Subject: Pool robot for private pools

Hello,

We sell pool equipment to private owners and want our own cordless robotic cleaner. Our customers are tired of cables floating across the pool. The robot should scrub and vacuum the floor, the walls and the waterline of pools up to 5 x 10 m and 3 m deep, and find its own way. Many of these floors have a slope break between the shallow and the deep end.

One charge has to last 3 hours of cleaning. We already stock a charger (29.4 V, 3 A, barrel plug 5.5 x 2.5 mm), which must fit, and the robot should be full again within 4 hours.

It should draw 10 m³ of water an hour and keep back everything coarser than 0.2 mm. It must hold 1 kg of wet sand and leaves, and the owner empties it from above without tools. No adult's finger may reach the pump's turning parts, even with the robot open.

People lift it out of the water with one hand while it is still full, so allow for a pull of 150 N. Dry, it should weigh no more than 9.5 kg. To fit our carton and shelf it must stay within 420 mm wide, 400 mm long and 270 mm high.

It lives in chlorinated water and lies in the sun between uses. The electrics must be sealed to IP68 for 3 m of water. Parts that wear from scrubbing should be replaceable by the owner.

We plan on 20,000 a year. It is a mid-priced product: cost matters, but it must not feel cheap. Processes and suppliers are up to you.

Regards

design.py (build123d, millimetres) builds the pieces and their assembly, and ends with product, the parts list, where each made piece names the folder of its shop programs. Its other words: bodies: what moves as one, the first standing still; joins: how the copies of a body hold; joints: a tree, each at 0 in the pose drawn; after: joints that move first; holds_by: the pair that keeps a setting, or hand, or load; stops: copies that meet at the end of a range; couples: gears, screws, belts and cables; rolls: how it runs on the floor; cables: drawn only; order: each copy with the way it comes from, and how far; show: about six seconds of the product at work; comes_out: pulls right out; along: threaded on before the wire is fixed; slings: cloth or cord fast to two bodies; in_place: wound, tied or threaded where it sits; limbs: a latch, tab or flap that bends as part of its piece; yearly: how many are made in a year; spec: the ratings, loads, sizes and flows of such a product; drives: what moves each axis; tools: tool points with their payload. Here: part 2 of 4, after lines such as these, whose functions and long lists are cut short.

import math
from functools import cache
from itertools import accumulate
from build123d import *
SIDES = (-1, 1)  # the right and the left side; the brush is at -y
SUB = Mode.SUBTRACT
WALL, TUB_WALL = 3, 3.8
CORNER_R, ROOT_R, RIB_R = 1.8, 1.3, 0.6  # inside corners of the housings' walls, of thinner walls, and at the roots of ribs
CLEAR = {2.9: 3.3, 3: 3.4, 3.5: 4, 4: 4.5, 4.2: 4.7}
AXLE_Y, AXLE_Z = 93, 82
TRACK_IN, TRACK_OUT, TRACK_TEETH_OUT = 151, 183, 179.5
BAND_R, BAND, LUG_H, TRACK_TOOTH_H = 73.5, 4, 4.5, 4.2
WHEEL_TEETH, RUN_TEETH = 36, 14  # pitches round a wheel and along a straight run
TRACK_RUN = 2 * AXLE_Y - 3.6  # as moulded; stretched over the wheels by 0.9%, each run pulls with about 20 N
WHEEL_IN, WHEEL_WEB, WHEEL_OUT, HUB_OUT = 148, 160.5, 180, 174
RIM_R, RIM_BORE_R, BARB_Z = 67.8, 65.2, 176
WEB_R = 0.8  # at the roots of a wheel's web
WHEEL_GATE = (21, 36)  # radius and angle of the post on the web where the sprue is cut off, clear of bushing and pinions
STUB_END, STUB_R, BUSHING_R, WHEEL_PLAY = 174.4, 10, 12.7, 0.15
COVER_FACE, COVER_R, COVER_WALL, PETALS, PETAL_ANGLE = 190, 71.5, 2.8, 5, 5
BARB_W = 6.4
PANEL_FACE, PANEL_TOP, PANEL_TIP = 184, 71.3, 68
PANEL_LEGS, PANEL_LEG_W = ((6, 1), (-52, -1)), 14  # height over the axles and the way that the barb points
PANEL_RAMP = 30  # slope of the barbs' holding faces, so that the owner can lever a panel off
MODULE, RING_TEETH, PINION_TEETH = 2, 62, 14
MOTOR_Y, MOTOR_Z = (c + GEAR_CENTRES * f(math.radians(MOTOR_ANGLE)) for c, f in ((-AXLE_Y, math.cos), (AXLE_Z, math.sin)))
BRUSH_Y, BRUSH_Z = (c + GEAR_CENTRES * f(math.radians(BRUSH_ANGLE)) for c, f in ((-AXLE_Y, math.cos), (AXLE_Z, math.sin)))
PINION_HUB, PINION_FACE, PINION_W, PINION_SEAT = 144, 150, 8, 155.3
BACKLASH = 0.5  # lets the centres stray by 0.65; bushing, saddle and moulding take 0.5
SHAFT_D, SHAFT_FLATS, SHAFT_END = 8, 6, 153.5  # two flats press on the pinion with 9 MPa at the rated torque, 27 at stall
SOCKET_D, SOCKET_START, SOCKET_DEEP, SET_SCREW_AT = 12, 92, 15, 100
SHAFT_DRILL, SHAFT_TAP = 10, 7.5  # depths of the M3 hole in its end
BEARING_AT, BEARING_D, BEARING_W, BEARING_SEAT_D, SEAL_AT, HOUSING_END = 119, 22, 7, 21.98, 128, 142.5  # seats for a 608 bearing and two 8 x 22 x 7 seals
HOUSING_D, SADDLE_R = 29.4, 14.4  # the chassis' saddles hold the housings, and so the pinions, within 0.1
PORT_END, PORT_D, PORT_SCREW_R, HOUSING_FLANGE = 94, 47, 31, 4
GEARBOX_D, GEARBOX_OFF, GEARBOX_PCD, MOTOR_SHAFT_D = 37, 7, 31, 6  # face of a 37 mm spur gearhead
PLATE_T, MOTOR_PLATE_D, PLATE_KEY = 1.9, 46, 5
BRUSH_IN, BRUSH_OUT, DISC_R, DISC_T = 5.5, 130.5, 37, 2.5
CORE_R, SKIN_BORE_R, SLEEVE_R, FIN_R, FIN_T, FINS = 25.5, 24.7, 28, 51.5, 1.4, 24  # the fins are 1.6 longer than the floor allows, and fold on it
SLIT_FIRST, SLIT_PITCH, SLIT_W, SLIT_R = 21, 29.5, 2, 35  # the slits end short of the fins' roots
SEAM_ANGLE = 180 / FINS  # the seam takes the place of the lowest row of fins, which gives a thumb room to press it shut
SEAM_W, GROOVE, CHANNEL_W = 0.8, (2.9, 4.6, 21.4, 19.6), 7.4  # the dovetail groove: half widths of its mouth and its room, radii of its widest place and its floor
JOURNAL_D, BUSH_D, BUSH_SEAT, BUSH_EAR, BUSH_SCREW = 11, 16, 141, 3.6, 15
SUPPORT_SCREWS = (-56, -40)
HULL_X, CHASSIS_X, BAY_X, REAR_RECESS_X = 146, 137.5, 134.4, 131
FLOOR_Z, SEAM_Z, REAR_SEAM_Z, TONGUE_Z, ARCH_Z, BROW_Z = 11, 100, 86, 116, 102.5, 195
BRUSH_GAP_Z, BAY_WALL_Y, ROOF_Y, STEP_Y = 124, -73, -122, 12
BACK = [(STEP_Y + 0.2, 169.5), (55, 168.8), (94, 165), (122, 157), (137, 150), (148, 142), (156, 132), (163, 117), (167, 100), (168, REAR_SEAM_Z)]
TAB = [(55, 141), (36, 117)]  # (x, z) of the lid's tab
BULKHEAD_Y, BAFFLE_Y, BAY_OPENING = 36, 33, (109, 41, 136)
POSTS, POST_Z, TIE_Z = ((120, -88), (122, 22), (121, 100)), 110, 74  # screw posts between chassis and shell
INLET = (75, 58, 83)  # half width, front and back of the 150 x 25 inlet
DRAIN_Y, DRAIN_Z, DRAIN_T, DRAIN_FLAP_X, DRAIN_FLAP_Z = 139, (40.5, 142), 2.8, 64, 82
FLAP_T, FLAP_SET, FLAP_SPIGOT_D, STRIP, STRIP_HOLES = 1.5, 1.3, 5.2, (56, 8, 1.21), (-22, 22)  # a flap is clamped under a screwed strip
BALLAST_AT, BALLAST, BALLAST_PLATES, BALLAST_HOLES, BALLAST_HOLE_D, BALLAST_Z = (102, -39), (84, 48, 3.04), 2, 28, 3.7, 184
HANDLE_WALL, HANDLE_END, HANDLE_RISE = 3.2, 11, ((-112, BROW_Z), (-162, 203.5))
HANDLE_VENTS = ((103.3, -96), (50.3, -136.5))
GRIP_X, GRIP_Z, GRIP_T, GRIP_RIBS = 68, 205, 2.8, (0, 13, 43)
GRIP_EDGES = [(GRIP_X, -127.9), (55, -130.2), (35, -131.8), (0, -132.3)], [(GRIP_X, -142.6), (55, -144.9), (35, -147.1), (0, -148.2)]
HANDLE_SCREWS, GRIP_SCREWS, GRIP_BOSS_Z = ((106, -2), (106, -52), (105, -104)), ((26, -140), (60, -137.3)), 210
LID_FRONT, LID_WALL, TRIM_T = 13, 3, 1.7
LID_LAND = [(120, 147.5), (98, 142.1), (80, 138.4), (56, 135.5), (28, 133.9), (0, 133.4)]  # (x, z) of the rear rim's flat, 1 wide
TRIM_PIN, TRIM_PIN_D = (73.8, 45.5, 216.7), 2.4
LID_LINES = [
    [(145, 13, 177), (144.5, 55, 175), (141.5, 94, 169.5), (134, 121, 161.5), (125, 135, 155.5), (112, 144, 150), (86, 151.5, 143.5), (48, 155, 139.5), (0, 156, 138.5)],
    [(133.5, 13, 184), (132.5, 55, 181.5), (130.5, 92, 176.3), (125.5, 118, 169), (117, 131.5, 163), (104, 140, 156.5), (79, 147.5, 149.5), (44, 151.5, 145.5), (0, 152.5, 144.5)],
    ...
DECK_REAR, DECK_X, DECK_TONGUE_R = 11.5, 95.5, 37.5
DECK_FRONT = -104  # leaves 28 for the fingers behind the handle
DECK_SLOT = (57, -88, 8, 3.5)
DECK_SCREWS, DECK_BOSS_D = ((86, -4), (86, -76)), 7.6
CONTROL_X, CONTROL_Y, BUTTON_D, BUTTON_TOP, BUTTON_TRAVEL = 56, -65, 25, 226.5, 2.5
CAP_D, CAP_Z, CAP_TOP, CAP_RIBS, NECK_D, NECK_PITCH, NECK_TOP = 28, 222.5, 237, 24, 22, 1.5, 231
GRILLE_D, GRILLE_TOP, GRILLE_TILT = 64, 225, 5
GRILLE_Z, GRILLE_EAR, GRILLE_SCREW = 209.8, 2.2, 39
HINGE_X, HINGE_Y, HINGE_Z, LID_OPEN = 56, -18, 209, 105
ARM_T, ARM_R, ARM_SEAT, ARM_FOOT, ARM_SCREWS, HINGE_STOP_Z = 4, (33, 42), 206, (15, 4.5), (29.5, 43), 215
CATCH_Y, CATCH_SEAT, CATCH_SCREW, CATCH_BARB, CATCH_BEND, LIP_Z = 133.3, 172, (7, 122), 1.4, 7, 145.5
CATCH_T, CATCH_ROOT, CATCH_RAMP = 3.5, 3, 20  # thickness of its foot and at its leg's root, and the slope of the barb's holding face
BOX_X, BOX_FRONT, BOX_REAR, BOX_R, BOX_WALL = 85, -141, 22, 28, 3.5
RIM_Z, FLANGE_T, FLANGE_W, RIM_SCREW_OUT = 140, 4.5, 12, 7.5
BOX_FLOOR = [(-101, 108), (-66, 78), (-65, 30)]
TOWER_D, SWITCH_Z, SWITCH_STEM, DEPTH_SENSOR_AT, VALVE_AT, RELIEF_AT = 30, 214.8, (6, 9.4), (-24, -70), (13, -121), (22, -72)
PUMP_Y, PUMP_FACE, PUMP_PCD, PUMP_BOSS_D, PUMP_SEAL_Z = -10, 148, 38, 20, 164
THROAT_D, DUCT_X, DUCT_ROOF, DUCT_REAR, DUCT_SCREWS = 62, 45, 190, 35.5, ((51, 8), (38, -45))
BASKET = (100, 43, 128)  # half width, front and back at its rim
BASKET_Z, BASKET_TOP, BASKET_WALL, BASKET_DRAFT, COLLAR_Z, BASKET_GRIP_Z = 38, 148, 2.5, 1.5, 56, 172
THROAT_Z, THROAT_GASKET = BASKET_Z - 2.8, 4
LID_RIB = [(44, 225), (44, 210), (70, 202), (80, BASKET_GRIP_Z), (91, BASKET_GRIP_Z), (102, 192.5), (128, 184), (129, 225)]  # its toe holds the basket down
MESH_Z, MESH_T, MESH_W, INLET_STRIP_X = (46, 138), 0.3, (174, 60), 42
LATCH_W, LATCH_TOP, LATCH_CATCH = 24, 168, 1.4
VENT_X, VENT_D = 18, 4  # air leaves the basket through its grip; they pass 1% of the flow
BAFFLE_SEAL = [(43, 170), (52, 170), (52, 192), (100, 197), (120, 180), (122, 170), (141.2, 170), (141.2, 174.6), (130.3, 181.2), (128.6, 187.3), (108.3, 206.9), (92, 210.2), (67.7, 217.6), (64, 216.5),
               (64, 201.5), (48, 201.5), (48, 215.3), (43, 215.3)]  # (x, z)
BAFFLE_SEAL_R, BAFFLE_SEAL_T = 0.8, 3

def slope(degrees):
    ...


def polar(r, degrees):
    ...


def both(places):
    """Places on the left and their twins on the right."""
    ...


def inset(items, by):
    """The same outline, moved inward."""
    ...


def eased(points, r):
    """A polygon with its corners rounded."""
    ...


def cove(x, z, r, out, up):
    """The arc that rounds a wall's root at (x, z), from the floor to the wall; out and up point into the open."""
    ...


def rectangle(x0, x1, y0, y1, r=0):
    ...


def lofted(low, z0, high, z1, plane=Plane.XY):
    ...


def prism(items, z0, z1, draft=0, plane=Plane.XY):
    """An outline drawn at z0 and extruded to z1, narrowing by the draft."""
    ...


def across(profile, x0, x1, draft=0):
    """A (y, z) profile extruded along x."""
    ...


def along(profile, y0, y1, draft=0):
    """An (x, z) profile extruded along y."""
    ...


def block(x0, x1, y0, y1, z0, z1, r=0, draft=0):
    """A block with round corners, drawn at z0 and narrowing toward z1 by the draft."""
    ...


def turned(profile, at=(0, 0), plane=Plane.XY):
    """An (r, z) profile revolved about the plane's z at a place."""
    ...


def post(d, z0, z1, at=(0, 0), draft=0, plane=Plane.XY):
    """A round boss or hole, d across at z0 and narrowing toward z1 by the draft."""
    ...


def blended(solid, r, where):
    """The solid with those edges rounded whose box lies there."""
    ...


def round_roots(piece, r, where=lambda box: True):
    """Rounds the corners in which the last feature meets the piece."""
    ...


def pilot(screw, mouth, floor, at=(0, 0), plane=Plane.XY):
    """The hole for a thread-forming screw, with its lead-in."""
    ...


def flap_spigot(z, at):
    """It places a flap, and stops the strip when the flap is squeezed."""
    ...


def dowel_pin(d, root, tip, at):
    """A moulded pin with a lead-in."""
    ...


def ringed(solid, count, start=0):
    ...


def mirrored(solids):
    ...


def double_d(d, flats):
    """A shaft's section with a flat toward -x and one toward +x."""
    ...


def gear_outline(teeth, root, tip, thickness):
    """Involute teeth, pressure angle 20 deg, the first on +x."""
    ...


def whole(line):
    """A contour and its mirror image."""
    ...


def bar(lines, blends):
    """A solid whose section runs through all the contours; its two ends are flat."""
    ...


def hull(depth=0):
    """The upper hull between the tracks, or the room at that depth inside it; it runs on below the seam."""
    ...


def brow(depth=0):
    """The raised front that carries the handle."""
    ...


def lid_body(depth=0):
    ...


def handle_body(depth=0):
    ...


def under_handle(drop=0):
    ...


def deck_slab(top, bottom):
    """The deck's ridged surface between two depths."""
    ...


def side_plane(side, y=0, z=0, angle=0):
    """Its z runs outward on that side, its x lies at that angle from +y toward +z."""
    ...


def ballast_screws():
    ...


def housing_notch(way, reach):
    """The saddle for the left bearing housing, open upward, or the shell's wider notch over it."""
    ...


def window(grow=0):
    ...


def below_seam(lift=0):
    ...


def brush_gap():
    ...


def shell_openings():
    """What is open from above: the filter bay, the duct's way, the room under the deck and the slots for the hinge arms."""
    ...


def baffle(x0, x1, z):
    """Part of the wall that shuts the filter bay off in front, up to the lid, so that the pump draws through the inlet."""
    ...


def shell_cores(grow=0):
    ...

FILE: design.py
@cache
def make_shell():
    x, y0, y1 = BAY_OPENING
    with BuildPart() as shell:
        add(hull())
        add(brow())
        round_roots(shell, WALL / 2, lambda box: box.min.Y < 0)
        add([hull(WALL), blended(brow(WALL), ROOT_R, lambda box: box.min.Y > 0 and box.max.Z > BRUSH_GAP_Z)], mode=SUB)
        add((window(3) & brow(2)) - brow(5) - block(-200, 200, -200, 0, BROW_Z - 2.5, 220))  # frame of the hand opening
        add(window() - brow(2), mode=SUB)
        add(window(-5) - brow(6), mode=SUB)
        # inside
        within = hull(WALL / 2)
        add([post(9.6, POST_Z, 194 if y < STEP_Y else 180, (x, y), -0.9) & (brow(WALL / 2) + within if y < STEP_Y else within) for x, y in both(POSTS)])
        round_roots(shell, RIB_R)
        bulkhead = [(133.9, SEAM_Z + 0.15), (134.2, TONGUE_Z + 0.4), (137.6, TONGUE_Z + 0.4), (137.9, SEAM_Z + ROOT_R), (137.9 + ROOT_R, SEAM_Z + 0.15), (145, SEAM_Z + 0.15), (145, 175)]
        add(along([*bulkhead, *[(-a, b) for a, b in bulkhead[::-1]]], 30, 45) & block(-150, 150, BULKHEAD_Y + 0.5, BULKHEAD_Y + 2.3, SEAM_Z, 175, draft=-0.5) & within)
        round_roots(shell, RIB_R, lambda box: box.max.Z > TONGUE_Z)
        add(block(-16, 16, y1 - 1, DRAIN_Y + 1, LIP_Z, 151, draft=-1) & within)  # lip for the lid's catch
        add(block(-145, 145, DRAIN_Y + 0.3, DRAIN_Y + 2.5, DRAIN_Z[1] + 0.03, 151, draft=-1) & within)  # holds the drain wall down
        y, z = BACK[0]
        add(across([(y - 1, z - 1), (y + ROOT_R, z - 1), cove(y - 0.1, z - 0.1, ROOT_R, 1, 1), (y - 1, z + ROOT_R)], 6 - HULL_X, HULL_X - 6))  # rounds the step under the lid
        add([below_seam(), brush_gap(), *shell_openings(), *shell_cores(), *mirrored([housing_notch(-1, 20)])], mode=SUB)
        add(mirrored([(baffle(DUCT_X + 0.8, HULL_X, 168) - block(0, HINGE_X + ARM_FOOT[0] / 2 + 0.5, 0, y0, ARM_SEAT - ARM_FOOT[1] - 0.4, 230, draft=-0.55)).solid()]))
        round_roots(shell, ROOT_R, lambda box: box.size.X > DUCT_X and box.max.Y < BAFFLE_Y + 1)
        add([post(6.4, BALLAST_Z, BROW_Z - 1, at, -0.6) for at in ballast_screws()])
        round_roots(shell, RIB_R)
        r = DECK_BOSS_D / 2 + 0.1
        add([turned([(r, BROW_Z - 1), (r + 1.8, BROW_Z - 1), (r + 1.7, BROW_Z + 2), (r + 0.6, BROW_Z + 2), (r + 0.03, BROW_Z + 1.3)], at) for at in both(DECK_SCREWS)])  # sockets that place the deck
        add([pilot(4.2, POST_Z, POST_Z + 16, at) for at in both(POSTS)] + [pilot(2.9, BALLAST_Z, BROW_Z - 2, at) for at in ballast_screws()], mode=SUB)
        add([post(CLEAR[screw], BROW_Z - 4, BROW_Z + 1, at) for screw, places in ((4.2, HANDLE_SCREWS), (3.5, DECK_SCREWS)) for at in both(places)], mode=SUB)
    return shell.part


@cache
def make_baffle_seal():
    """Closed-cell foam, bonded behind the baffle; it bears on the lid, the hinge arm and the duct. Its y is the robot's z."""
    with BuildPart() as seal:
        add(prism(eased(BAFFLE_SEAL, BAFFLE_SEAL_R), 0, BAFFLE_SEAL_T))
    return seal.part


def finger_arch():
    """The bar's inner wall ends higher than its outer one, which stays as a lip for the fingertips."""
    x, top = GRIP_X + 0.2, GRIP_Z + GRIP_T
    side = [(x + 20, 190), (x + 12, top - 6), (x + 6, top - 1.6), (x, top)]
    plan = [(95, -100), (95, -118), (79, -136), (40, -143)]
    return along([*side, *[(-a, z) for a, z in side[::-1]]], -150, -100) & prism([*plan, *[(-a, y) for a, y in plan[::-1]]], 185, 215, 1)


@cache
def make_handle():
    within = handle_body(HANDLE_WALL / 2)
    with BuildPart() as handle:
        add(handle_body())
        add(handle_body(HANDLE_WALL), mode=SUB)
        add([post(8.6, 190, 222, at, -0.6) & within for at in both(HANDLE_SCREWS)])
        add([post(6.2, GRIP_BOSS_Z, 224, at, -0.6) & within for at in both(GRIP_SCREWS)])
        add([block(x0, x1, y - 0.8, y + 0.8, BROW_Z + 3, 222, draft=-0.5) & within for x0, x1 in ((94, 132), (-132, -94)) for y in (-27, -76)])  # ribs at the roots
        add([block(x - 0.7, x + 0.7, -142.5, -120, GRIP_Z + GRIP_T, 225, draft=-0.55) & within for x, _ in both([(x, 0) for x in GRIP_RIBS])])  # the grip bears on them, and air passes in front
        add([under_handle(), finger_arch()], mode=SUB)
        add([pilot(4.2, BROW_Z, 211, at) for at in both(HANDLE_SCREWS)] + [pilot(2.9, GRIP_BOSS_Z, 217.5, at) for at in both(GRIP_SCREWS)], mode=SUB)
        add([post(4, 210, 226, at, -0.6) for at in both(HANDLE_VENTS)], mode=SUB)  # let the air out
    return handle.part


def grip_outline():
    inner, outer = (line + [(-x, y) for x, y in line[-2::-1]] for line in GRIP_EDGES)
    return [inner, outer[::-1]]


@cache
def make_handle_grip():
    """Closes the handle from below, where the fingers lie, 28 over the box."""
    with BuildPart() as grip:
        add(prism(grip_outline(), GRIP_Z + GRIP_T, GRIP_Z, 6))
        add([post(8.4, GRIP_Z + 1, GRIP_BOSS_Z, at, 1) for at in both(GRIP_SCREWS)])
        add([hole for at in both(GRIP_SCREWS) for hole in (post(5.8, GRIP_BOSS_Z - 1.8, GRIP_Z - 1, at, -0.6), post(CLEAR[2.9], GRIP_Z, GRIP_BOSS_Z + 1, at))], mode=SUB)
    return grip.part


def deck_outline():
    corner = [(DECK_X + 0.8, -86), (95.3, -96), (92.5, -105.5), (87, -113.5)]
    scoop = [(80, -113.5), (73, -108.5), (62, DECK_FRONT - 1.3), (35, DECK_FRONT - 0.3)]
    mirror = lambda line: [(-a, b) for a, b in line[::-1]]
    x = math.sqrt(DECK_TONGUE_R ** 2 - (DECK_REAR - PUMP_Y) ** 2)
    return [(DECK_X, DECK_REAR), corner, [*scoop, (0, DECK_FRONT), *mirror(scoop)], mirror(corner), (-DECK_X, DECK_REAR), [(-x, DECK_REAR), (0, PUMP_Y + DECK_TONGUE_R), (x, DECK_REAR)]]


def hinge_bores():
    """For the left pin, whose ridges bite into both lugs."""
    r = 3.95 / 2
    return turned([(0, HINGE_X - 9), (r, HINGE_X - 9), (r, HINGE_X + 5.3), (r + 1, HINGE_X + 6.3), (r + 1, HINGE_X + 9), (0, HINGE_X + 9)], (HINGE_Y, HINGE_Z), Plane.YZ)


def deck_holes():
    x, y, long, wide = DECK_SLOT
    rounds = ((GRILLE_D + 0.3, (0, PUMP_Y)), (BUTTON_D + 1, (-CONTROL_X, CONTROL_Y)), (TOWER_D - 3.4, (CONTROL_X, CONTROL_Y)))
    return [post(d, 205, 230, at, -0.6) for d, at in rounds] + [block(x - long / 2, x + long / 2, y - wide / 2, y + wide / 2, 205, 230, 0.8, -0.6)]


@cache
def make_deck():
    above = deck_slab(-30, 1.4)
    with BuildPart() as deck:
        add(deck_slab(0, 2.8) & prism(deck_outline(), 180, 226, 0.6).moved(Pos(0, 0.35, 0)))
        add(turned([(11, 216.4), (15.8, 216.4), (15.7, 219.6), (14.6, 221.4), (11, 221.4)], (-CONTROL_X, CONTROL_Y)))  # collar round the button
        add(post(TOWER_D + 4, 217.3, CAP_Z - 2.45, (CONTROL_X, CONTROL_Y), 1))  # seat of the charging cap
        add(post(TOWER_D + 1.4, CAP_Z - 2.45, 226, (CONTROL_X, CONTROL_Y), -3), mode=SUB)
        # underneath
        bosses = [post(DECK_BOSS_D, BROW_Z, 221, at, -0.6) for at in DECK_SCREWS] + [post(6.4, GRILLE_Z + GRILLE_EAR, 223, (GRILLE_SCREW, PUMP_Y), -0.6)]
        lugs = [block(HINGE_X + s * 2.45, HINGE_X + s * 5.9, HINGE_Y - 5, HINGE_Y + 5, HINGE_Z - 5, 222, draft=-0.55) for s in SIDES]
        wall = [block(x0, x1, DECK_REAR - 2.6, DECK_REAR - 0.6, z, 224, draft=-0.55) for x0, x1, z in ((DUCT_X + 2, HINGE_X - 5.8, BROW_Z + 0.3), (HINGE_X - 6, HINGE_X + 6, HINGE_STOP_Z), (HINGE_X + 5.8, DECK_X - 1.2, BROW_Z + 0.3))]
        hanging = lambda solids: [piece for solid in mirrored(solids) for piece in (solid - above).solids()]
        add(hanging(bosses + lugs))
        round_roots(deck, 0.5)
        add(hanging(wall))
        add([*deck_holes(), *mirrored([hinge_bores()])], mode=SUB)
        add([pilot(3.5, BROW_Z, 213.5, at) for at in both(DECK_SCREWS)] + [pilot(2.9, GRILLE_Z + GRILLE_EAR, 218.3, at) for at in both([(GRILLE_SCREW, PUMP_Y)])], mode=SUB)
    return deck.part


def grille_cells():
    """The web's openings: a middle cell, six inner and eighteen outer ones, all too narrow for a child's 8.6 mm test finger."""
    hub, ring, rim, rib = 5.5, 16.5, GRILLE_D / 2 - 3.6, 0.8
    inner = inset([polar(hub, -30), polar(ring, -30), polar(ring, 30), polar(hub, 30)], rib)
    flat, side = ring * math.cos(math.radians(30)), math.degrees(math.asin(rib / rim))
    outer = []
    for a, b in ((-30, -10), (-10, 10), (10, 30)):
        corners = inset([(flat, flat * slope(a)), polar(rim + rib, a), polar(rim + rib, b), (flat, flat * slope(b))], rib)
        outer.append([corners[0], [polar(rim, a + side), polar(rim, (a + b) / 2), polar(rim, b - side)], corners[3]])
    cell = lambda items: blended(prism(items, GRILLE_Z - 1, GRILLE_TOP + 4, -1), RIB_R, lambda box: box.size.Z > 1)
    return [cell(inset([polar(hub, 30 + 60 * k) for k in range(6)], rib)), *[opening for items in (inner, *outer) for opening in ringed(cell(items), 6)]]


@cache
def make_grille():
    r = GRILLE_D / 2
    tipped = lambda solid: solid.moved(Location((0, 0, GRILLE_TOP), (-GRILLE_TILT, 0, 0)))
    with BuildPart() as grille:
        add(post(GRILLE_D, GRILLE_Z, GRILLE_TOP + 4, draft=0.6))
        add(tipped(turned([(0, -1), (r - 4.4, -1), (r - 3.4, 0), (r - 1.6, 0), (r + 1, -2.2), (r + 5, -2.2), (r + 5, 10), (0, 10)]).rotate(Axis.Z, 90)), mode=SUB)
        with BuildSketch(Plane.XY.offset(GRILLE_Z)):
            SlotCenterToCenter(2 * GRILLE_SCREW, 9)  # ears
            with Locations([(s * GRILLE_SCREW, 0) for s in SIDES]):
                Circle(CLEAR[2.9] / 2, mode=SUB)
        extrude(amount=GRILLE_EAR)
        add(grille_cells(), mode=SUB)
    return grille.part


# ---------------------------------------------------------------- lid

def under_lid(lift):
    """The hull's back, on which the lid's edge rests."""
    return across(inset([(-10, BACK[0][1]), BACK, (BACK[-1][0], 60), (-10, 60)], -lift), -170, 170)


def tab_prism(reach=175):
    (x, z), (tip_x, tip_z) = TAB
    return along([*eased([(x, z), (tip_x, tip_z), (-tip_x, tip_z), (-x, z)], 6)[1:3], (-x, z), (x, z)], 140, reach)


def lid_tab(outer, inner):
    """The tab's skin between two depths."""
    line = [(153.5, 144), (157.5, 134), (160.5, 124), (162, 114)]
    return across([[(y - outer, z) for y, z in line], [(y - inner, z) for y, z in line[::-1]]], -70, 70)


def lid_land(lift=0, reach=175):
    """Takes the feather edge off the lid's rear rim, where the hull falls steeply."""
    line = [(x, z + lift) for x, z in LID_LAND]
    return along([(-line[0][0] - 10, 100), (line[0][0] + 10, 100), line + [(-x, z) for x, z in line[-2::-1]]], DRAIN_Y, reach)


def lid_notch():
    return post(2 * DECK_TONGUE_R + 3, 205, 230, (0, PUMP_Y), -0.6)


@cache
def make_lid():
    within = lid_body(LID_WALL / 2)
    with BuildPart() as lid:
        add(lid_body())
        add([lid_body(LID_WALL), under_lid(0.03), lid_land(), lid_notch()], mode=SUB)
        add(lid_tab(0, LID_WALL + 0.2) & tab_prism())
        seats = [((x, y), ARM_SEAT) for x, y in both([(HINGE_X, y) for y in ARM_SCREWS])] + [(at, CATCH_SEAT) for at in both([CATCH_SCREW])]
        add([post(6.4, z, 222, at, -0.6) & within for at, z in seats])
        add(mirrored([(across(LID_RIB, 20, 40) & block(29.2, 30.8, 0, 170, 160, 225, draft=-0.5) & within).solid()]))
        round_roots(lid, RIB_R)
        add(mirrored([(block(DUCT_X + 0.5, HINGE_X + ARM_FOOT[0] / 2, BAFFLE_Y - 1, BAFFLE_Y + 1, ARM_SEAT, 225, draft=-0.55) & within).solid()]))  # fills the baffle's notch
        add([pilot(2.9, z, z + (9 if z == ARM_SEAT else 20), at) for at, z in seats], mode=SUB)
        add([post(TRIM_PIN_D + 0.2, TRIM_PIN[2] - 6, TRIM_PIN[2] + 3, at) for at in both([TRIM_PIN[:2]])], mode=SUB)
    return lid.part


@cache
def make_lid_trim():
    """A raised band on the lid, placed by two pins and bonded on."""
    outer, inner = LID_LINES[5:7]
    mix = lambda t, lift: whole([(a[0] + (b[0] - a[0]) * t, a[1] + (b[1] - a[1]) * t, a[2] + (b[2] - a[2]) * t + lift) for a, b in zip(outer, inner)])
    with BuildPart() as trim:
        add(bar([mix(0.02, 0.03), mix(0.05, TRIM_T), mix(0.82, TRIM_T), mix(0.85, 0.03)], (0, 0, 0, 0)))
        add([dowel_pin(TRIM_PIN_D, TRIM_PIN[2] + 0.8, TRIM_PIN[2] - 2.8, at) for at in both([TRIM_PIN[:2]])])
    return trim.part


@cache
def make_hinge_arm():
    """A gooseneck, so that the lid lifts clear of the deck. Its origin is the pin, its x the robot's y."""
    inner, outer = ARM_R
    stop = math.degrees(math.atan2(HINGE_STOP_Z - HINGE_Z, DECK_REAR - HINGE_Y)) - LID_OPEN  # this edge of the leg meets the deck
    seat, end = ARM_SEAT - HINGE_Z, ARM_SCREWS[1] - HINGE_Y + 5
    top, (wide, thick) = math.degrees(math.asin((seat - 1) / inner)), ARM_FOOT
    back = polar(6, stop - 90)
    with BuildPart() as arm:
        add(prism([(0, 0), [polar(inner, stop), polar(inner, -45), polar(inner, top)], [polar(outer, top), polar(outer, -50), polar(outer, stop - 13)], back], -ARM_T / 2, ARM_T / 2))
        Cylinder(6.2, ARM_T)
        add([block(inner, end, seat - thick, seat, 0, s * wide / 2, draft=0.55) for s in SIDES])
        add(prism([(outer - 3, seat - 2), (outer + 2.4, seat - 2), (outer + 2.4, seat - thick - 0.6), polar(outer - 1, -22)], -ARM_T / 2, ARM_T / 2))  # gusset under the foot
        Cylinder(2.2, ARM_T + 2, mode=SUB)
        add([post(CLEAR[2.9], -seat - 1, thick + 1 - seat, (y - HINGE_Y, 0), plane=Plane.XZ) for y in ARM_SCREWS], mode=SUB)
    return arm.part


@cache
def make_lid_catch():
    """A springy leg whose ramped barb clicks under the shell's lip; a firm pull on the lid's tab frees it."""
    x, y = CATCH_SCREW
    tip, lip, back, ramp = BAY_OPENING[2] + CATCH_BARB, LIP_Z - 0.05, CATCH_Y + 1.9, slope(CATCH_RAMP)
    leg = [(back - CATCH_ROOT, CATCH_SEAT - 1), (CATCH_Y, lip - 6), (CATCH_Y + 0.6, lip - 6), (tip, lip - 1), (tip, lip - CATCH_BARB * ramp), (tip - 2.1, lip + (2.1 - CATCH_BARB) * ramp), (back, CATCH_SEAT - 1)]
    with BuildPart() as catch:
        add(block(-13, 13, y - 5, back, CATCH_SEAT - CATCH_T, CATCH_SEAT))
        add(across(leg, -12, 12) & block(-9, 9, 120, 150, CATCH_SEAT, 130, draft=1))
        add([post(CLEAR[2.9], CATCH_SEAT - CATCH_T - 1, CATCH_SEAT + 1, at) for at in both([CATCH_SCREW])], mode=SUB)
    return catch.part


# ---------------------------------------------------------------- filter basket

def basket_body(depth=0, top=BASKET_TOP):
    x, y0, y1 = BASKET
    out = (top - BASKET_TOP) * slope(BASKET_DRAFT) - depth
    return block(-x - out, x + out, y0 - out, y1 + out, top, BASKET_Z + depth, 9 + out, BASKET_DRAFT)


def basket_walls():
    """For the front, back, left and right wall: the plane of its mesh, with z into the basket, and the width of its mesh."""
    x, y0, y1 = BASKET
    z = sum(MESH_Z) / 2
    d = BASKET_WALL + (BASKET_TOP - z) * slope(BASKET_DRAFT)
    spots = (((0, y0 + d), (0, 1)), ((0, y1 - d), (0, -1)), ((x - d, (y0 + y1) / 2), (-1, 0)), ((d - x, (y0 + y1) / 2), (1, 0)))
    return [(Plane((*at, z), (-b, a, 0), (a, b, slope(BASKET_DRAFT))), MESH_W[k // 2]) for k, (at, (a, b)) in enumerate(spots)]


def basket_windows(plane, wide):
    count, high = round(wide / 29), (MESH_Z[1] - MESH_Z[0] - 5) / 2
    pitch = (wide - 5) / count
    return [block(u * pitch + 1.5, (u + 1) * pitch - 1.5, v * high + 1.5, (v + 1) * high - 1.5, 0.05, -4, 2, -3).moved(plane.location) for u in (k - count / 2 for k in range(count)) for v in (-1, 0)]


def inlet_screws():
    return both([(INLET_STRIP_X + dx, INLET[1] - 4) for dx in STRIP_HOLES])


@cache
def make_basket():
    x, y0, y1 = BASKET
    a, b0, b1 = INLET
    with BuildPart() as basket:
        add([basket_body(), block(-x - 3, x + 3, y0 - 2, y1 + 2, BASKET_TOP, BASKET_TOP - 2.5, 11)])
        add(basket_body(BASKET_WALL, BASKET_TOP + 1), mode=SUB)
        add(block(-a - 2.2, a + 2.2, b0 - 2.2, b1 + 2.2, COLLAR_Z, BASKET_Z + 1, 5, -0.6))
        add([solid for at in inlet_screws() for solid in (post(6.4, COLLAR_Z, BASKET_Z + 1, at, -0.6), flap_spigot(COLLAR_Z, at))])
        add([pilot(2.9, COLLAR_Z + FLAP_SET, BASKET_Z + 4, at) for at in inlet_screws()], mode=SUB)
        add(block(-a, a, b0, b1, COLLAR_Z + 1, BASKET_Z - 1, 3, -0.6), mode=SUB)
        add([w for wall in basket_walls() for w in basket_windows(*wall)], mode=SUB)
    return basket.part


def basket_latch():
    """The cover's left latch: an arch whose outer leg hooks under the rim. 4 N on its flared tab free it, at under 1% strain."""
    x, y0, y1 = BASKET
    y, under, tip = (y0 + y1) / 2, BASKET_TOP - 2.55, x + 3 - LATCH_CATCH
    inside = [(x + 0.7, BASKET_TOP + 1), [(x + 0.7, LATCH_TOP - 3.7), (x + 2.3, LATCH_TOP - 2.1), (x + 3.9, LATCH_TOP - 3.7)], (x + 3.9, under), (tip, under), (tip, under - 1), (x + 4, under - 6.5), (x + 5.8, under - 13)]
    outside = [(x + 7.7, under - 12.6), (x + 6.1, under - 5.5), [(x + 6.1, LATCH_TOP - 3.8), (x + 2.3, LATCH_TOP), (x - 1.5, LATCH_TOP - 3.8)], (x - 1.5, BASKET_TOP + 1)]
    return [along(inside + outside, y, y + s * LATCH_W / 2, 0.55) for s in SIDES]


def basket_grip(depth=0):
    y = (BASKET[1] + BASKET[2]) / 2
    return block(-35 + depth, 35 - depth, y - 8 + depth, y + 8 - depth, BASKET_TOP + 1 - depth, BASKET_GRIP_Z - depth, 6 - depth, 3)


@cache
def make_basket_cover():
    x, y0, y1 = BASKET
    with BuildPart() as cover:
        add([block(-x - 1, x + 1, y0 - 2, y1 + 2, BASKET_TOP, BASKET_TOP + 2.2, 10), basket_grip()])
        add([basket_grip(2.2), *[post(VENT_D, BASKET_GRIP_Z - 4, BASKET_GRIP_Z + 1, at) for at in both([(VENT_X, (y0 + y1) / 2)])]], mode=SUB)
        add(mirrored(basket_latch()))
        add(block(-x + 2.7, x - 2.7, y0 + 2.7, y1 - 2.7, BASKET_TOP, BASKET_TOP - 5, 6.5, 2) - block(-x + 4.7, x - 4.7, y0 + 4.7, y1 - 4.7, BASKET_TOP + 1, BASKET_TOP - 6, 4.5, -0.6))  # spigot
    return cover.part

@cache
def mesh_panel(wide):
    """Polypropylene mesh, 180 micron, welded on the basket's inner faces with a hot bar; the stream presses it on the ribs."""
    with BuildPart() as mesh:
        with BuildSketch():
            RectangleRounded(wide, MESH_Z[1] - MESH_Z[0], 3)
        extrude(amount=MESH_T)
    return mesh.part


@cache
def make_long_mesh():
    return mesh_panel(MESH_W[0])


@cache
def make_short_mesh():
    return mesh_panel(MESH_W[1])


@cache
def make_inlet_flap():
    """The stream lifts it; it keeps the dirt in when the pump stops. Its origin lies between its screws."""
    x, y0, y1 = INLET
    with BuildPart() as flap:
        with BuildSketch():
            with Locations((0, (y1 - y0) / 2 + 1.5)):
                RectangleRounded(2 * x + 8, y1 - y0 + 13, 4)
            with Locations([(u, 0) for u, _ in inlet_screws()]):
                Circle(FLAP_SPIGOT_D / 2, mode=SUB)
        extrude(amount=FLAP_T)
    return flap.part


@cache
def make_basket_gasket():
    """Soft closed-cell foam, bonded on the inlet's throat; the shut lid presses the basket 30% into it, with about 10 N."""
    x, y0, y1 = INLET
    with BuildPart() as gasket:
        with BuildSketch():
            RectangleRounded(2 * x + 9, y1 - y0 + 9, 7)
            RectangleRounded(2 * x + 1, y1 - y0 + 1, 3, mode=SUB)
        extrude(amount=THROAT_GASKET)
    return gasket.part


# ---------------------------------------------------------------- running gear

def track_stations(shift):
    """A place on the band's inner face for each pitch, its x pointing outward."""
    step, turn = TRACK_RUN / RUN_TEETH, 360 / WHEEL_TEETH
    half = [Location((TRACK_RUN / 2 - (k + shift) * step, BAND_R), 90) for k in range(RUN_TEETH)]
    half += [Pos(-TRACK_RUN / 2, 0) * Rot(0, 0, 90 + (k + shift) * turn) * Pos(BAND_R, 0) for k in range(WHEEL_TEETH // 2)]
    return half + [Rot(0, 0, 180) * place for place in half]


@cache
def make_track():
    lug = lofted(rectangle(-3.2, 3.2, TRACK_IN + 0.4, TRACK_OUT - 0.4, 1), BAND - 0.3, rectangle(-1.5, 1.5, TRACK_IN + 1.2, TRACK_OUT - 1.6, 1), BAND + LUG_H, Plane.YZ)
    tooth = prism([(0.5, -3.6), (0.5, 3.6), (-TRACK_TOOTH_H, 2.2), (-TRACK_TOOTH_H, -2.2)], TRACK_IN, TRACK_TEETH_OUT)
    with BuildPart() as track:
        with BuildSketch(Plane.XY.offset(TRACK_IN)):
            SlotCenterToCenter(TRACK_RUN, 2 * (BAND_R + BAND))
            SlotCenterToCenter(TRACK_RUN, 2 * BAND_R, mode=SUB)
        extrude(amount=TRACK_OUT - TRACK_IN)
        add([lug.moved(place) for place in track_stations(0.5)] + [tooth.moved(place) for place in track_stations(0)])
    return track.part


def wheel_windows():
    return [post(30, WHEEL_WEB - 1, WHEEL_WEB + 4, polar(40, 72 * k), -2) for k in range(5)]


def barb_windows(reach=BAND_R + 1):
    """Four openings in the rim, between its teeth, into which the cover snaps."""
    return ringed(across(rectangle(-BARB_W / 2 - 0.3, BARB_W / 2 + 0.3, BARB_Z - 4.2, BARB_Z), RIM_BORE_R - 1, reach, -0.55), 4)


def wheel(geared):
    """Rim with the track's teeth, web and hub."""
    flange, web, gear = TRACK_IN - 0.5, WHEEL_WEB + 2.8, MODULE * RING_TEETH / 2
    bore = BUSHING_R + WHEEL_PLAY
    inner = [(RIM_BORE_R + 0.4, WHEEL_IN), (RIM_BORE_R, flange + 0.5), (gear + 0.4, flange + 0.5), (gear - 2.3, flange + 1.7), (gear - 2.3, WHEEL_WEB)] if geared else [(RIM_BORE_R + 0.4, WHEEL_IN), (RIM_BORE_R, WHEEL_WEB)]
    with BuildPart() as part:
        add(turned([*inner, (bore + 3.4, WHEEL_WEB), (bore + 3.2, WHEEL_IN), (bore + 0.4, WHEEL_IN), (bore, WHEEL_IN + 0.5), (bore - 0.25, HUB_OUT), (bore + 2.9, HUB_OUT), (bore + 3.1, web),
                    (RIM_BORE_R - 0.2, web), (RIM_BORE_R, WHEEL_OUT - 1), (RIM_BORE_R + 0.6, WHEEL_OUT), (RIM_R - 0.3, WHEEL_OUT), (RIM_R, flange), (BAND_R - 0.5, flange), (BAND_R - 0.5, WHEEL_IN)]))
        roots = part.edges().filter_by(Plane.XY).filter_by_position(Axis.Z, WHEEL_WEB, web)
        fillet([e for e in roots if not (geared and e.radius > gear / 2 and e.center().Z < web - 1)], WEB_R)
        add(ringed(prism([(RIM_R - 1, -1.9), (BAND_R - 0.02, -1.5), (BAND_R - 0.02, 1.5), (RIM_R - 1, 1.9)], flange, WHEEL_OUT - 0.5, 0.55), WHEEL_TEETH, 180 / WHEEL_TEETH))
        if geared:
            spaces = prism(gear_outline(RING_TEETH, gear - 1.45, gear + 1.25 * MODULE, math.pi * MODULE / 2 + 0.6 * BACKLASH), WHEEL_WEB, flange, -0.6)
            add(blended(spaces, RIB_R, lambda box: box.min.Z > WHEEL_WEB - 1) - post(gear, WHEEL_IN, web), mode=SUB)
        add(ringed(block(bore + 2, RIM_BORE_R + 1, -1, 1, web - 0.5, web + 6, draft=1), 5, 36))
        add(post(3.6, WHEEL_WEB + 0.5, WHEEL_IN, polar(*WHEEL_GATE), 1))
        add(wheel_windows() + barb_windows(), mode=SUB)
    return part.part


@cache
def make_drive_wheel():
    return wheel(True)


@cache
def make_idler_wheel():
    return wheel(False)


def wheel_pockets(wall=0):
    """Five petals and five slim pockets, or their backs."""
    def petal(tip, end, wide, corner):
        side = [(end - 1.5, corner), (tip + 0.66 * (end - tip), wide), (tip + 0.3 * (end - tip), 0.68 * wide), (tip + 1.6, 3)]
        return [[*side, (tip, 0), *[(x, -y) for x, y in side[::-1]]], [(end - 1.5, -corner), (end, 0), (end - 1.5, corner)]]
    def slim(tip, end, wide, waist):
        return [[(tip, -waist), ((tip + end) / 2, -waist - 0.2 * wide), (end, -wide)], [(end, wide), ((tip + end) / 2, waist + 0.2 * wide), (tip, waist)]]
    top, w = COVER_FACE + 0.5 - 1.5 * bool(wall), wall
    big = lofted(petal(11 - w, 60.5 + w, 18.6 + w, 12.5 + w), top, petal(27 - w, 56 + w, 13.5 + w, 8.5 + w), COVER_FACE - 8 - w)
    small = lofted(slim(21 - w, 56 + w, 6.6 + w, 1.1 + w), top, slim(33 - w, 52.5 + w, 4 + w, 0.6 + w), COVER_FACE - 4 - w)
    if not wall:
        big, small = blended(big, 1.2, lambda box: box.max.Z < COVER_FACE), blended(small, 0.5, lambda box: box.max.Z < COVER_FACE)
    return ringed(big, PETALS, -PETAL_ANGLE) + ringed(small, PETALS, 180 / PETALS - PETAL_ANGLE)


@cache
def make_wheel_cover():
    skirt, under = RIM_BORE_R - 0.25, COVER_FACE - COVER_WALL
    with BuildPart() as cover:
        add(turned([(0, COVER_FACE), (62.5, COVER_FACE), (69, COVER_FACE - 2.6), [(70, COVER_FACE - 3.4), (COVER_R - 0.5, COVER_FACE - 4.7), (COVER_R - 0.1, COVER_FACE - 6.2)], (COVER_R, WHEEL_OUT + 0.1),
                    (COVER_R - 2.2, WHEEL_OUT + 0.1), (COVER_R - 2.6, COVER_FACE - 5.6), (skirt + 0.2, under - 1.2),
                    (skirt, BARB_Z - 2), (skirt - 0.5, BARB_Z - 4), (skirt - 1.6, BARB_Z - 4), (skirt - 1.9, under), (0, under)]))  # with its skirt
        fillet(cover.edges().filter_by(Plane.XY).filter_by(GeomType.CIRCLE).filter_by_position(Axis.Z, COVER_FACE - 6, under + 0.1), 1)
        barb = [(skirt - 1, under), (skirt + 1.3, under), (skirt + 1.1, WHEEL_OUT + 0.1), (skirt - 0.5, WHEEL_OUT + 0.1), (skirt - 0.5, BARB_Z + 0.02), (skirt + 1.05, BARB_Z - 0.02), (skirt + 1, BARB_Z - 1), (skirt - 0.4, BARB_Z - 3.8), (skirt - 1, BARB_Z - 3.8)]
        add(ringed((turned(barb) & block(0, COVER_R, -BARB_W / 2, BARB_W / 2, BARB_Z - 5, COVER_FACE, draft=-1)).solid(), 4))  # they snap into the wheel's rim
        add(wheel_pockets(COVER_WALL - 0.2))
        add(wheel_pockets(), mode=SUB)
    return cover.part


@cache
def make_wheel_bushing():
    """Its lugs flank two ribs of the chassis' stub."""
    collar = WHEEL_IN - 0.3
    with BuildPart() as bushing:
        add(turned([(STUB_R + 0.8, CHASSIS_X), (BUSHING_R + 0.3, CHASSIS_X), (BUSHING_R + 0.4, HULL_X + 0.1), (BUSHING_R + 3.4, HULL_X + 0.1), (BUSHING_R + 3.4, collar), (BUSHING_R, collar),
                    (BUSHING_R - 0.25, STUB_END - 0.6), (BUSHING_R - 0.7, STUB_END - 0.1), (STUB_R + 0.2, STUB_END - 0.1), (STUB_R + 0.1, STUB_END - 8), (STUB_R + 0.4, CHASSIS_X + 0.5)]))
        add([block(a * 7.6, a * 11, b * 1.45, b * 3.4, STUB_END - 8, STUB_END - 24, draft=0.55) for a in SIDES for b in SIDES])
    return bushing.part


@cache
def make_retaining_disc():
    """Holds a wheel on; its lugs lie between the stub's ribs."""
    with BuildPart() as disc:
        add(turned([(CLEAR[4.2] / 2, STUB_END), (17, STUB_END), (17, STUB_END + 2), (16, STUB_END + 3), (CLEAR[4.2] / 2, STUB_END + 3)]))
        add(ringed(prism([(5, -1.9), (8.4, -4.4), (9.4, 0), (8.4, 4.4), (5, 1.9)], STUB_END, STUB_END - 2.5, 3), 4, 45))
    return disc.part


def waist(gap, tip, high):
    """A waisted outline between the wheels."""
    return [[(tip, -high), (gap, 0), (tip, high)], [(-tip, high), (-gap, 0), (-tip, -high)]]


def panel_catch(v):
    """The inner face of the chassis' side wall at that height over the axles."""
    return CHASSIS_X - WALL - 0.08 - (TONGUE_Z - AXLE_Z - v) * slope(0.55)


def panel_leg(v, way):
    """A clip; its barb catches behind the chassis' side wall."""
    catch = panel_catch(v)
    profile = [(v + 1.1 * way, PANEL_FACE + 1), (v + 0.9 * way, PANEL_FACE - WALL), (v, PANEL_FACE - WALL), (v, catch), (v + 0.2 * way, catch), (v + 0.8 * way, catch - 0.6 * slope(PANEL_RAMP)), (v + 0.8 * way, catch - 1), (v - 0.9 * way, catch - 5), (v - 2 * way, catch - 5), (v - 2.7 * way, PANEL_FACE + 1)]
    return (across(profile, -10, 10) & block(-PANEL_LEG_W / 2, PANEL_LEG_W / 2, -70, 30, 125, 190, draft=-0.55)).solid()


@cache
def make_side_panel():
    r, back = COVER_R + 1.6, PANEL_FACE - WALL
    v = math.sqrt(r * r - (AXLE_Y - PANEL_TIP) ** 2)
    right, left = waist(AXLE_Y - r, PANEL_TIP, v)
    with BuildPart() as panel:
        add(prism([right, (PANEL_TIP, PANEL_TOP), (-PANEL_TIP, PANEL_TOP), left, (-PANEL_TIP, -PANEL_TOP), (PANEL_TIP, -PANEL_TOP)], back, PANEL_FACE))
        add(lofted(waist(15, 45, PANEL_TOP - 0.3), PANEL_FACE, waist(9, 35, PANEL_TOP - 3.5), PANEL_FACE + 3))
        add(lofted(waist(14, 42, PANEL_TOP - 3), back, waist(8.5, 33, PANEL_TOP - 5.5), PANEL_FACE + 0.2), mode=SUB)
        add([panel_leg(*leg) for leg in PANEL_LEGS])
        stops = [((s * u, v), foot) for u, v, foot in ((19, 52, HULL_X - 0.35), (17, -52, CHASSIS_X)) for s in SIDES]
        add([post(7.6, foot, PANEL_FACE + 1, at, -0.55) for at, foot in stops])
        add([post(4.8, foot, PANEL_FACE + 0.2, at, 0.55) for at, foot in stops], mode=SUB)
    return panel.part


@cache
def make_pinion():
    """The same on the drive shafts and the brushes."""
    top, pitch = PINION_FACE + PINION_W, MODULE * PINION_TEETH / 2
    with BuildPart() as pinion:
        add(prism(gear_outline(PINION_TEETH, pitch - 1.25 * MODULE, pitch + MODULE, math.pi * MODULE / 2 - 0.4 * BACKLASH), PINION_FACE, top))
        add(turned([(pitch + 0.4, top), (pitch + 3, top - 1.2), (pitch + 3, top + 1), (pitch + 0.4, top + 1)]), mode=SUB)  # lead-in for the ring
        add([post(17.6, PINION_FACE, SHAFT_END - 1, draft=2), post(17.4, PINION_SEAT, top, draft=-2)], mode=SUB)
        add(post(13.2, SHAFT_END, PINION_HUB, draft=0.6))
        add([lofted(double_d(SHAFT_D + 0.2, SHAFT_FLATS + 0.2), PINION_HUB, double_d(SHAFT_D + 0.01, SHAFT_FLATS + 0.01), SHAFT_END), post(CLEAR[3], SHAFT_END - 1, top), turned([(0, PINION_HUB), (4.5, PINION_HUB), (3, PINION_HUB + 0.8), (0, PINION_HUB + 0.8)])], mode=SUB)
    return pinion.part


# ---------------------------------------------------------------- brush

def brush_slits(row):
    """Those of every second row are staggered."""
    return [z for k in range(5) if (z := SLIT_FIRST + (k + row % 2 / 2) * SLIT_PITCH) < BRUSH_OUT - 5]


def brush_fin(row):
    comb = [p for z in brush_slits(row) for p in ((FIN_R, z - SLIT_W / 2), (SLIT_R, z - SLIT_W / 2), (SLIT_R, z + SLIT_W / 2), (FIN_R, z + SLIT_W / 2))]
    taper = prism([(SLEEVE_R - 2, -0.6 * FIN_T), (FIN_R + 1, -0.4 * FIN_T), (FIN_R + 1, 0.4 * FIN_T), (SLEEVE_R - 2, 0.6 * FIN_T)], 0, HULL_X)
    return along([(SLEEVE_R - 1, BRUSH_IN + 0.3), (FIN_R, BRUSH_IN + 0.3), *comb, (FIN_R, BRUSH_OUT - 0.3), (SLEEVE_R - 1, BRUSH_OUT - 0.3)], -FIN_T, FIN_T) & taper


def brush_seam(reach=SLEEVE_R + 0.2):
    """It widens outward, for a fingernail."""
    root, flare = GROOVE[3], (reach - GROOVE[3]) * slope(SEAM_ANGLE + 1)
    return prism([(root, -SEAM_W / 2), (reach, -SEAM_W / 2 - flare), (reach, SEAM_W / 2 + flare), (root, SEAM_W / 2)], BRUSH_IN, BRUSH_OUT).rotate(Axis.Z, SEAM_ANGLE)


def brush_bead():
    """The beads of the skin's two edges, side by side."""
    mouth, room, ledge, floor = GROOVE
    half = [(CORE_R + 1, mouth - 0.05), (SKIN_BORE_R - 0.4, mouth - 0.05), (ledge, room - 0.05), (floor + 0.3, mouth)]
    return prism([*half, *[(x, -y) for x, y in half[::-1]]], BRUSH_IN + 0.3, BRUSH_OUT - 0.3).rotate(Axis.Z, SEAM_ANGLE)


@cache
def make_brush_skin():
    """A wrap with rows of slit fins. The beads on its edges hook into the core's groove, so the owner peels it off and presses a new one on."""
    with BuildPart() as skin:
        add([turned(rectangle(SKIN_BORE_R, SLEEVE_R, BRUSH_IN + 0.3, BRUSH_OUT - 0.3)), brush_bead()])
        add([brush_fin(row).solid().rotate(Axis.Z, SEAM_ANGLE + row * 360 / FINS) for row in range(1, FINS)])
        add(brush_seam(), mode=SUB)
    return skin.part


@cache
def make_brush_core():
    """A tube with a grooved channel for the skin's beads, and two key ribs in each end."""
    middle, (mouth, room, ledge, floor) = (BRUSH_IN + BRUSH_OUT) / 2, GROOVE
    groove = [(CORE_R + 1, mouth), (SKIN_BORE_R - 0.4, mouth), (ledge, room), (floor, room)]
    with BuildPart() as core:
        add(turned([(CORE_R - 3, BRUSH_IN + 0.5), (CORE_R - 2.6, BRUSH_IN), (CORE_R - 0.75, BRUSH_IN), (CORE_R, middle), (CORE_R - 0.75, BRUSH_OUT), (CORE_R - 2.6, BRUSH_OUT), (CORE_R - 3, BRUSH_OUT - 0.5), (CORE_R - 3.8, middle)]))
        add([rib for end in (BRUSH_IN + 3, BRUSH_OUT - 3) for rib in ringed(block(CORE_R - 6.5, CORE_R - 1.8, -1.5, 1.5, middle, end, draft=0.55), 3)[1:]])
        add([block(floor - 3, CORE_R - 2, -CHANNEL_W, CHANNEL_W, middle, end, draft=0.55) for end in (BRUSH_IN, BRUSH_OUT)])
        add([prism([*groove, *[(x, -y) for x, y in groove[::-1]]], middle, end, -0.55) for end in (BRUSH_IN - 1, BRUSH_OUT + 1)], mode=SUB)
    return core.part


def brush_cap(face, way):
    """A clear disc with a slotted plug for the core, which lies that way from its face; three holes let the core flood."""
    r = CORE_R - 3.05
    plug = turned([cove(r, face, 0.4, 1, way), (r - 0.12, face + 11.5 * way), (r - 0.6, face + 12 * way), (r - 2.3, face + 12 * way), cove(r - 2.5, face, ROOT_R, -1, way)[::-1]])
    disc = post(2 * DISC_R, face, face - DISC_T * way).cut(*ringed(post(5, face - 5, face + 5, (15, 0)), 3, 60))
    keys = ringed(block(15, 25, -1.1, 1.1, face + 2.5 * way, face + 13 * way, draft=-1), 3)[1:]
    return [disc.solid(), *plug.cut(*keys, block(15, 25, 0.4 - CHANNEL_W, CHANNEL_W - 0.4, face, face + 13 * way, draft=-1)).solids()]


@cache
def make_outer_brush_cap():
    """With the journal and the flats for the pinion."""
    with BuildPart() as cap:
        add(brush_cap(BRUSH_OUT, -1))
        add(post(JOURNAL_D, BRUSH_OUT + DISC_T, PINION_HUB, draft=0.55))
        fillet(cap.edges(Select.LAST).filter_by(GeomType.CIRCLE).sort_by(Axis.Z)[0], RIB_R)
        add(lofted(double_d(SHAFT_D + 0.16, SHAFT_FLATS + 0.16), PINION_HUB, double_d(SHAFT_D - 0.03, SHAFT_FLATS - 0.03), SHAFT_END))
        add([post(5.5, BRUSH_OUT, PINION_HUB - 3.5, draft=1), pilot(2.9, SHAFT_END, PINION_HUB - 1.5)], mode=SUB)
    return cap.part


@cache
def make_inner_brush_cap():
    """With the hub that runs on the support's pin."""
    with BuildPart() as cap:
        add(brush_cap(BRUSH_IN, 1))
        add(post(13.5, BRUSH_IN, BRUSH_IN + 12, draft=0.6))
        fillet(cap.edges(Select.LAST).filter_by(GeomType.CIRCLE).sort_by(Axis.Z)[0], ROOT_R)
        add(turned([(0, 2), (5.2, 2), (4.26, BRUSH_IN - 2), (4.12, 19), (0, 19)]), mode=SUB)
    return cap.part


@cache
def make_brush_bush():
    """Carries the brush's journal in the side wall."""
    top, r = BUSH_SEAT + 2.6, JOURNAL_D / 2
    with BuildPart() as bush:
        with BuildSketch(Plane.XY.offset(BUSH_SEAT)):
            SlotCenterToCenter(2 * BUSH_SCREW, 8.6)
            Circle(BUSH_D / 2 + 2)
            with Locations([(s * BUSH_SCREW, 0) for s in SIDES]):
                Circle(CLEAR[2.9] / 2, mode=SUB)
        extrude(amount=top - BUSH_SEAT)
        add([turned(rectangle(CLEAR[2.9] / 2, 3.6, top, BUSH_SEAT + BUSH_EAR), at) for at in both([(BUSH_SCREW, 0)])])
        add(turned([(0, BUSH_SEAT), (BUSH_D / 2, BUSH_SEAT), (BUSH_D / 2 - 0.07, BRUSH_OUT + DISC_T + 0.8), (BUSH_D / 2 - 0.5, BRUSH_OUT + DISC_T + 0.3), (0, BRUSH_OUT + DISC_T + 0.3)]))
        add(turned([(0, 132), (r + 1.9, 132), (r + 0.2, BRUSH_OUT + DISC_T + 0.7), (r + 0.1, top), (0, top)]), mode=SUB)
    return bush.part


@cache
def make_brush_support():
    """The blade between the brush halves, screwed under the floor."""
    y0, y1 = SUPPORT_SCREWS
    foot = FLOOR_Z - WALL
    blade = [[(BRUSH_Y + 6, BRUSH_Z + 18), (BRUSH_Y - 19, BRUSH_Z), (BRUSH_Y - 8, BRUSH_Z - 17)], (BAY_WALL_Y - 14, foot), (y0 - 5, foot), (y0 - 5, FLOOR_Z), (BAY_WALL_Y + 0.7, FLOOR_Z), (BAY_WALL_Y + 0.1, 44)]
    with BuildPart() as support:
        add([across(blade, -2, 2), block(-6, 6, BAY_WALL_Y, y1 + 6, foot, FLOOR_Z)])
        add(mirrored([post(20, 2, 1.3, (BRUSH_Y, BRUSH_Z), 30, Plane.YZ)]), mode=SUB)
        add(mirrored([turned([(0, 1), (6, 1), (6, 2.7), (4.4, 2.7), (4.02, 3.3), (3.88, 16.5), (3.4, 17), (0, 17)], (BRUSH_Y, BRUSH_Z), Plane.YZ)]))
        add([*mirrored([post(4.2, 17, 0, (BRUSH_Y, BRUSH_Z), 0.55, Plane.YZ)]), *[post(CLEAR[3.5], 0, 20, (0, y)) for y in SUPPORT_SCREWS]], mode=SUB)
    return support.part


# ---------------------------------------------------------------- track drives

GEARBOX_HOLES = [(GEARBOX_OFF + x, y) for x, y in (polar(GEARBOX_PCD / 2, 60 * k) for k in (1, 2, 4, 5))]
PORT_SCREWS = [(GEARBOX_OFF + x, y) for x, y in (polar(PORT_SCREW_R, 45 + 90 * k) for k in range(4))]
PORT_SPIGOT = BOX_X + PLATE_T


@cache
def make_motor_plate():
    with BuildPart() as plate:
        with BuildSketch():
            with Locations((GEARBOX_OFF, 0)):
                Circle(MOTOR_PLATE_D / 2)
            with Locations((GEARBOX_OFF + MOTOR_PLATE_D / 2, 0)):
                SlotOverall(7, PLATE_KEY, mode=SUB)  # notch for the key in the box's port
            Circle(6.15, mode=SUB)
            with Locations(GEARBOX_HOLES):
                Circle(CLEAR[3] / 2, mode=SUB)
        extrude(amount=PLATE_T)
    return plate.part


@cache
def make_bearing_housing():
    r, seat, top = PORT_D / 2 - 0.1, BEARING_D / 2, PORT_END + HOUSING_FLANGE
    with BuildPart() as housing:
        with BuildSketch(Plane.XY.offset(PORT_END)):
            with Locations((GEARBOX_OFF, 0)):
                Circle(PORT_D / 2 + 4)
                for angle in (45, 135):
                    SlotCenterToCenter(2 * PORT_SCREW_R, 9, rotation=angle)
            with Locations(PORT_SCREWS):
                Circle(CLEAR[3.5] / 2, mode=SUB)
        extrude(amount=HOUSING_FLANGE)
        add(turned([(r, PORT_END), (r - 0.07, PORT_SPIGOT + 0.7), (r - 0.6, PORT_SPIGOT), (r - 2.9, PORT_SPIGOT), (r - 3.1, PORT_END)], (GEARBOX_OFF, 0)))
        add(post(HOUSING_D, top, HOUSING_END, draft=0.6))
        fillet(housing.edges().filter_by(GeomType.CIRCLE).filter_by(lambda e: abs(e.radius - HOUSING_D / 2) < 0.01 or e.center().Z > PORT_END - 0.1 and abs(e.radius - r + 3.1) < 0.01), 1)
        add(ringed(along([(13, top - 1), (19, top - 1), (19, top + 1), (13, top + 26)], -2, 2) & block(12, 22, -1.3, 1.3, top - 1, top + 30, draft=0.6), 4))
        add(turned([(0, PORT_END), (seat + 0.7, PORT_END), (seat + 0.35, BEARING_AT - 0.6), (BEARING_SEAT_D / 2, BEARING_AT), (BEARING_SEAT_D / 2, BEARING_AT + BEARING_W), (seat - 1.8, BEARING_AT + BEARING_W), (seat - 1.8, SEAL_AT),
                    (seat - 0.13, SEAL_AT), (seat + 0.005, HOUSING_END - 0.6), (seat + 0.4, HOUSING_END), (0, HOUSING_END)]), mode=SUB)
    return housing.part


@cache
def make_drive_shaft():
    r, big, bore = SHAFT_D / 2, SOCKET_D / 2, MOTOR_SHAFT_D / 2 + 0.015
    with BuildPart() as shaft:
        add(turned([(0, SOCKET_START + SOCKET_DEEP + 2.5), (2.9, SOCKET_START + SOCKET_DEEP + 0.8), (2.9, SOCKET_START + SOCKET_DEEP), (bore, SOCKET_START + SOCKET_DEEP), (bore, SOCKET_START + 0.4), (bore + 0.4, SOCKET_START), (big - 0.5, SOCKET_START), (big, SOCKET_START + 0.5),
                    (big, BEARING_AT - 0.5), (big - 0.5, BEARING_AT), (r, BEARING_AT), (r, SHAFT_END - 0.6), (r - 0.6, SHAFT_END), (1.8, SHAFT_END), (1.5, SHAFT_END - 0.3), (1.5, SHAFT_END - SHAFT_TAP), (1.25, SHAFT_END - SHAFT_TAP), (1.25, SHAFT_END - SHAFT_DRILL), (0, SHAFT_END - SHAFT_DRILL - 0.45)]))
        add(mirrored([block(SHAFT_FLATS / 2, r + 1, -r, r, PINION_HUB - 0.5, SHAFT_END + 1)]), mode=SUB)  # flats for the pinion
        add(post(3, -big - 1, -bore + 1, (0, SET_SCREW_AT), plane=Plane.YZ), mode=SUB)  # M3 for the set screw
    return shaft.part


# ---------------------------------------------------------------- sealed box and pump

def box_block(out, z0, z1, draft=0):
    return block(-BOX_X - out, BOX_X + out, BOX_FRONT - out, BOX_REAR + out, z0, z1, BOX_R + out, draft)


def rim_screws():
    x, y0, y1, mid = BOX_X + RIM_SCREW_OUT, BOX_FRONT - RIM_SCREW_OUT, BOX_REAR + RIM_SCREW_OUT, (BOX_FRONT + BOX_REAR) / 2
    a, b = polar(BOX_R + RIM_SCREW_OUT, 45)
    return both([(0, y0), (0, y1), (42, y0), (42, y1), (BOX_X - BOX_R + a, BOX_FRONT + BOX_R - b), (BOX_X - BOX_R + a, BOX_REAR - BOX_R + b), (x, mid - 39), (x, mid), (x, mid + 39)])


def box_tub(depth=0):
    """The base's body or its room. The slides leave the outer side faces without draft."""
    (y0, z0), (y1, z1), (y2, z2) = BOX_FLOOR
    under = across(inset([(-160, z0), *BOX_FLOOR, (40, z2), (40, 160), (-160, 160)], depth), -120, 120)
    if depth:
        return (box_block(-depth, RIM_Z + 1, 20, 0.55) & under).solid()
    d = (RIM_Z - 20) * slope(0.55)
    return (lofted(rectangle(-BOX_X, BOX_X, BOX_FRONT, BOX_REAR, BOX_R), RIM_Z, rectangle(-BOX_X, BOX_X, BOX_FRONT + d, BOX_REAR - d, BOX_R - d), 20) & under).solid()


def port_bores():
    """What the left slide hollows out."""
    plane, r = side_plane(1, MOTOR_Y, MOTOR_Z), PORT_D / 2
    bore = turned([(0, BOX_X - 6), (GEARBOX_D / 2 + 0.4, BOX_X - 6), (GEARBOX_D / 2 + 0.6, BOX_X), (r - 0.05, BOX_X), (r + 0.02, PORT_END - 2.9), (r + 1.5, PORT_END - 2.9), (r + 1.5, PORT_END - 0.4), (r + 1.9, PORT_END), (r + 1.9, PORT_END + 1), (0, PORT_END + 1)], (GEARBOX_OFF, 0), plane)
    key = post(PLATE_KEY - 0.4, BOX_X - 0.1, BOX_X + PLATE_T - 0.2, (GEARBOX_OFF + MOTOR_PLATE_D / 2 - 1, 0), plane=plane)
    return [bore - key, *[pilot(3.5, PORT_END, BOX_X - 0.6, at, plane) for at in PORT_SCREWS]]
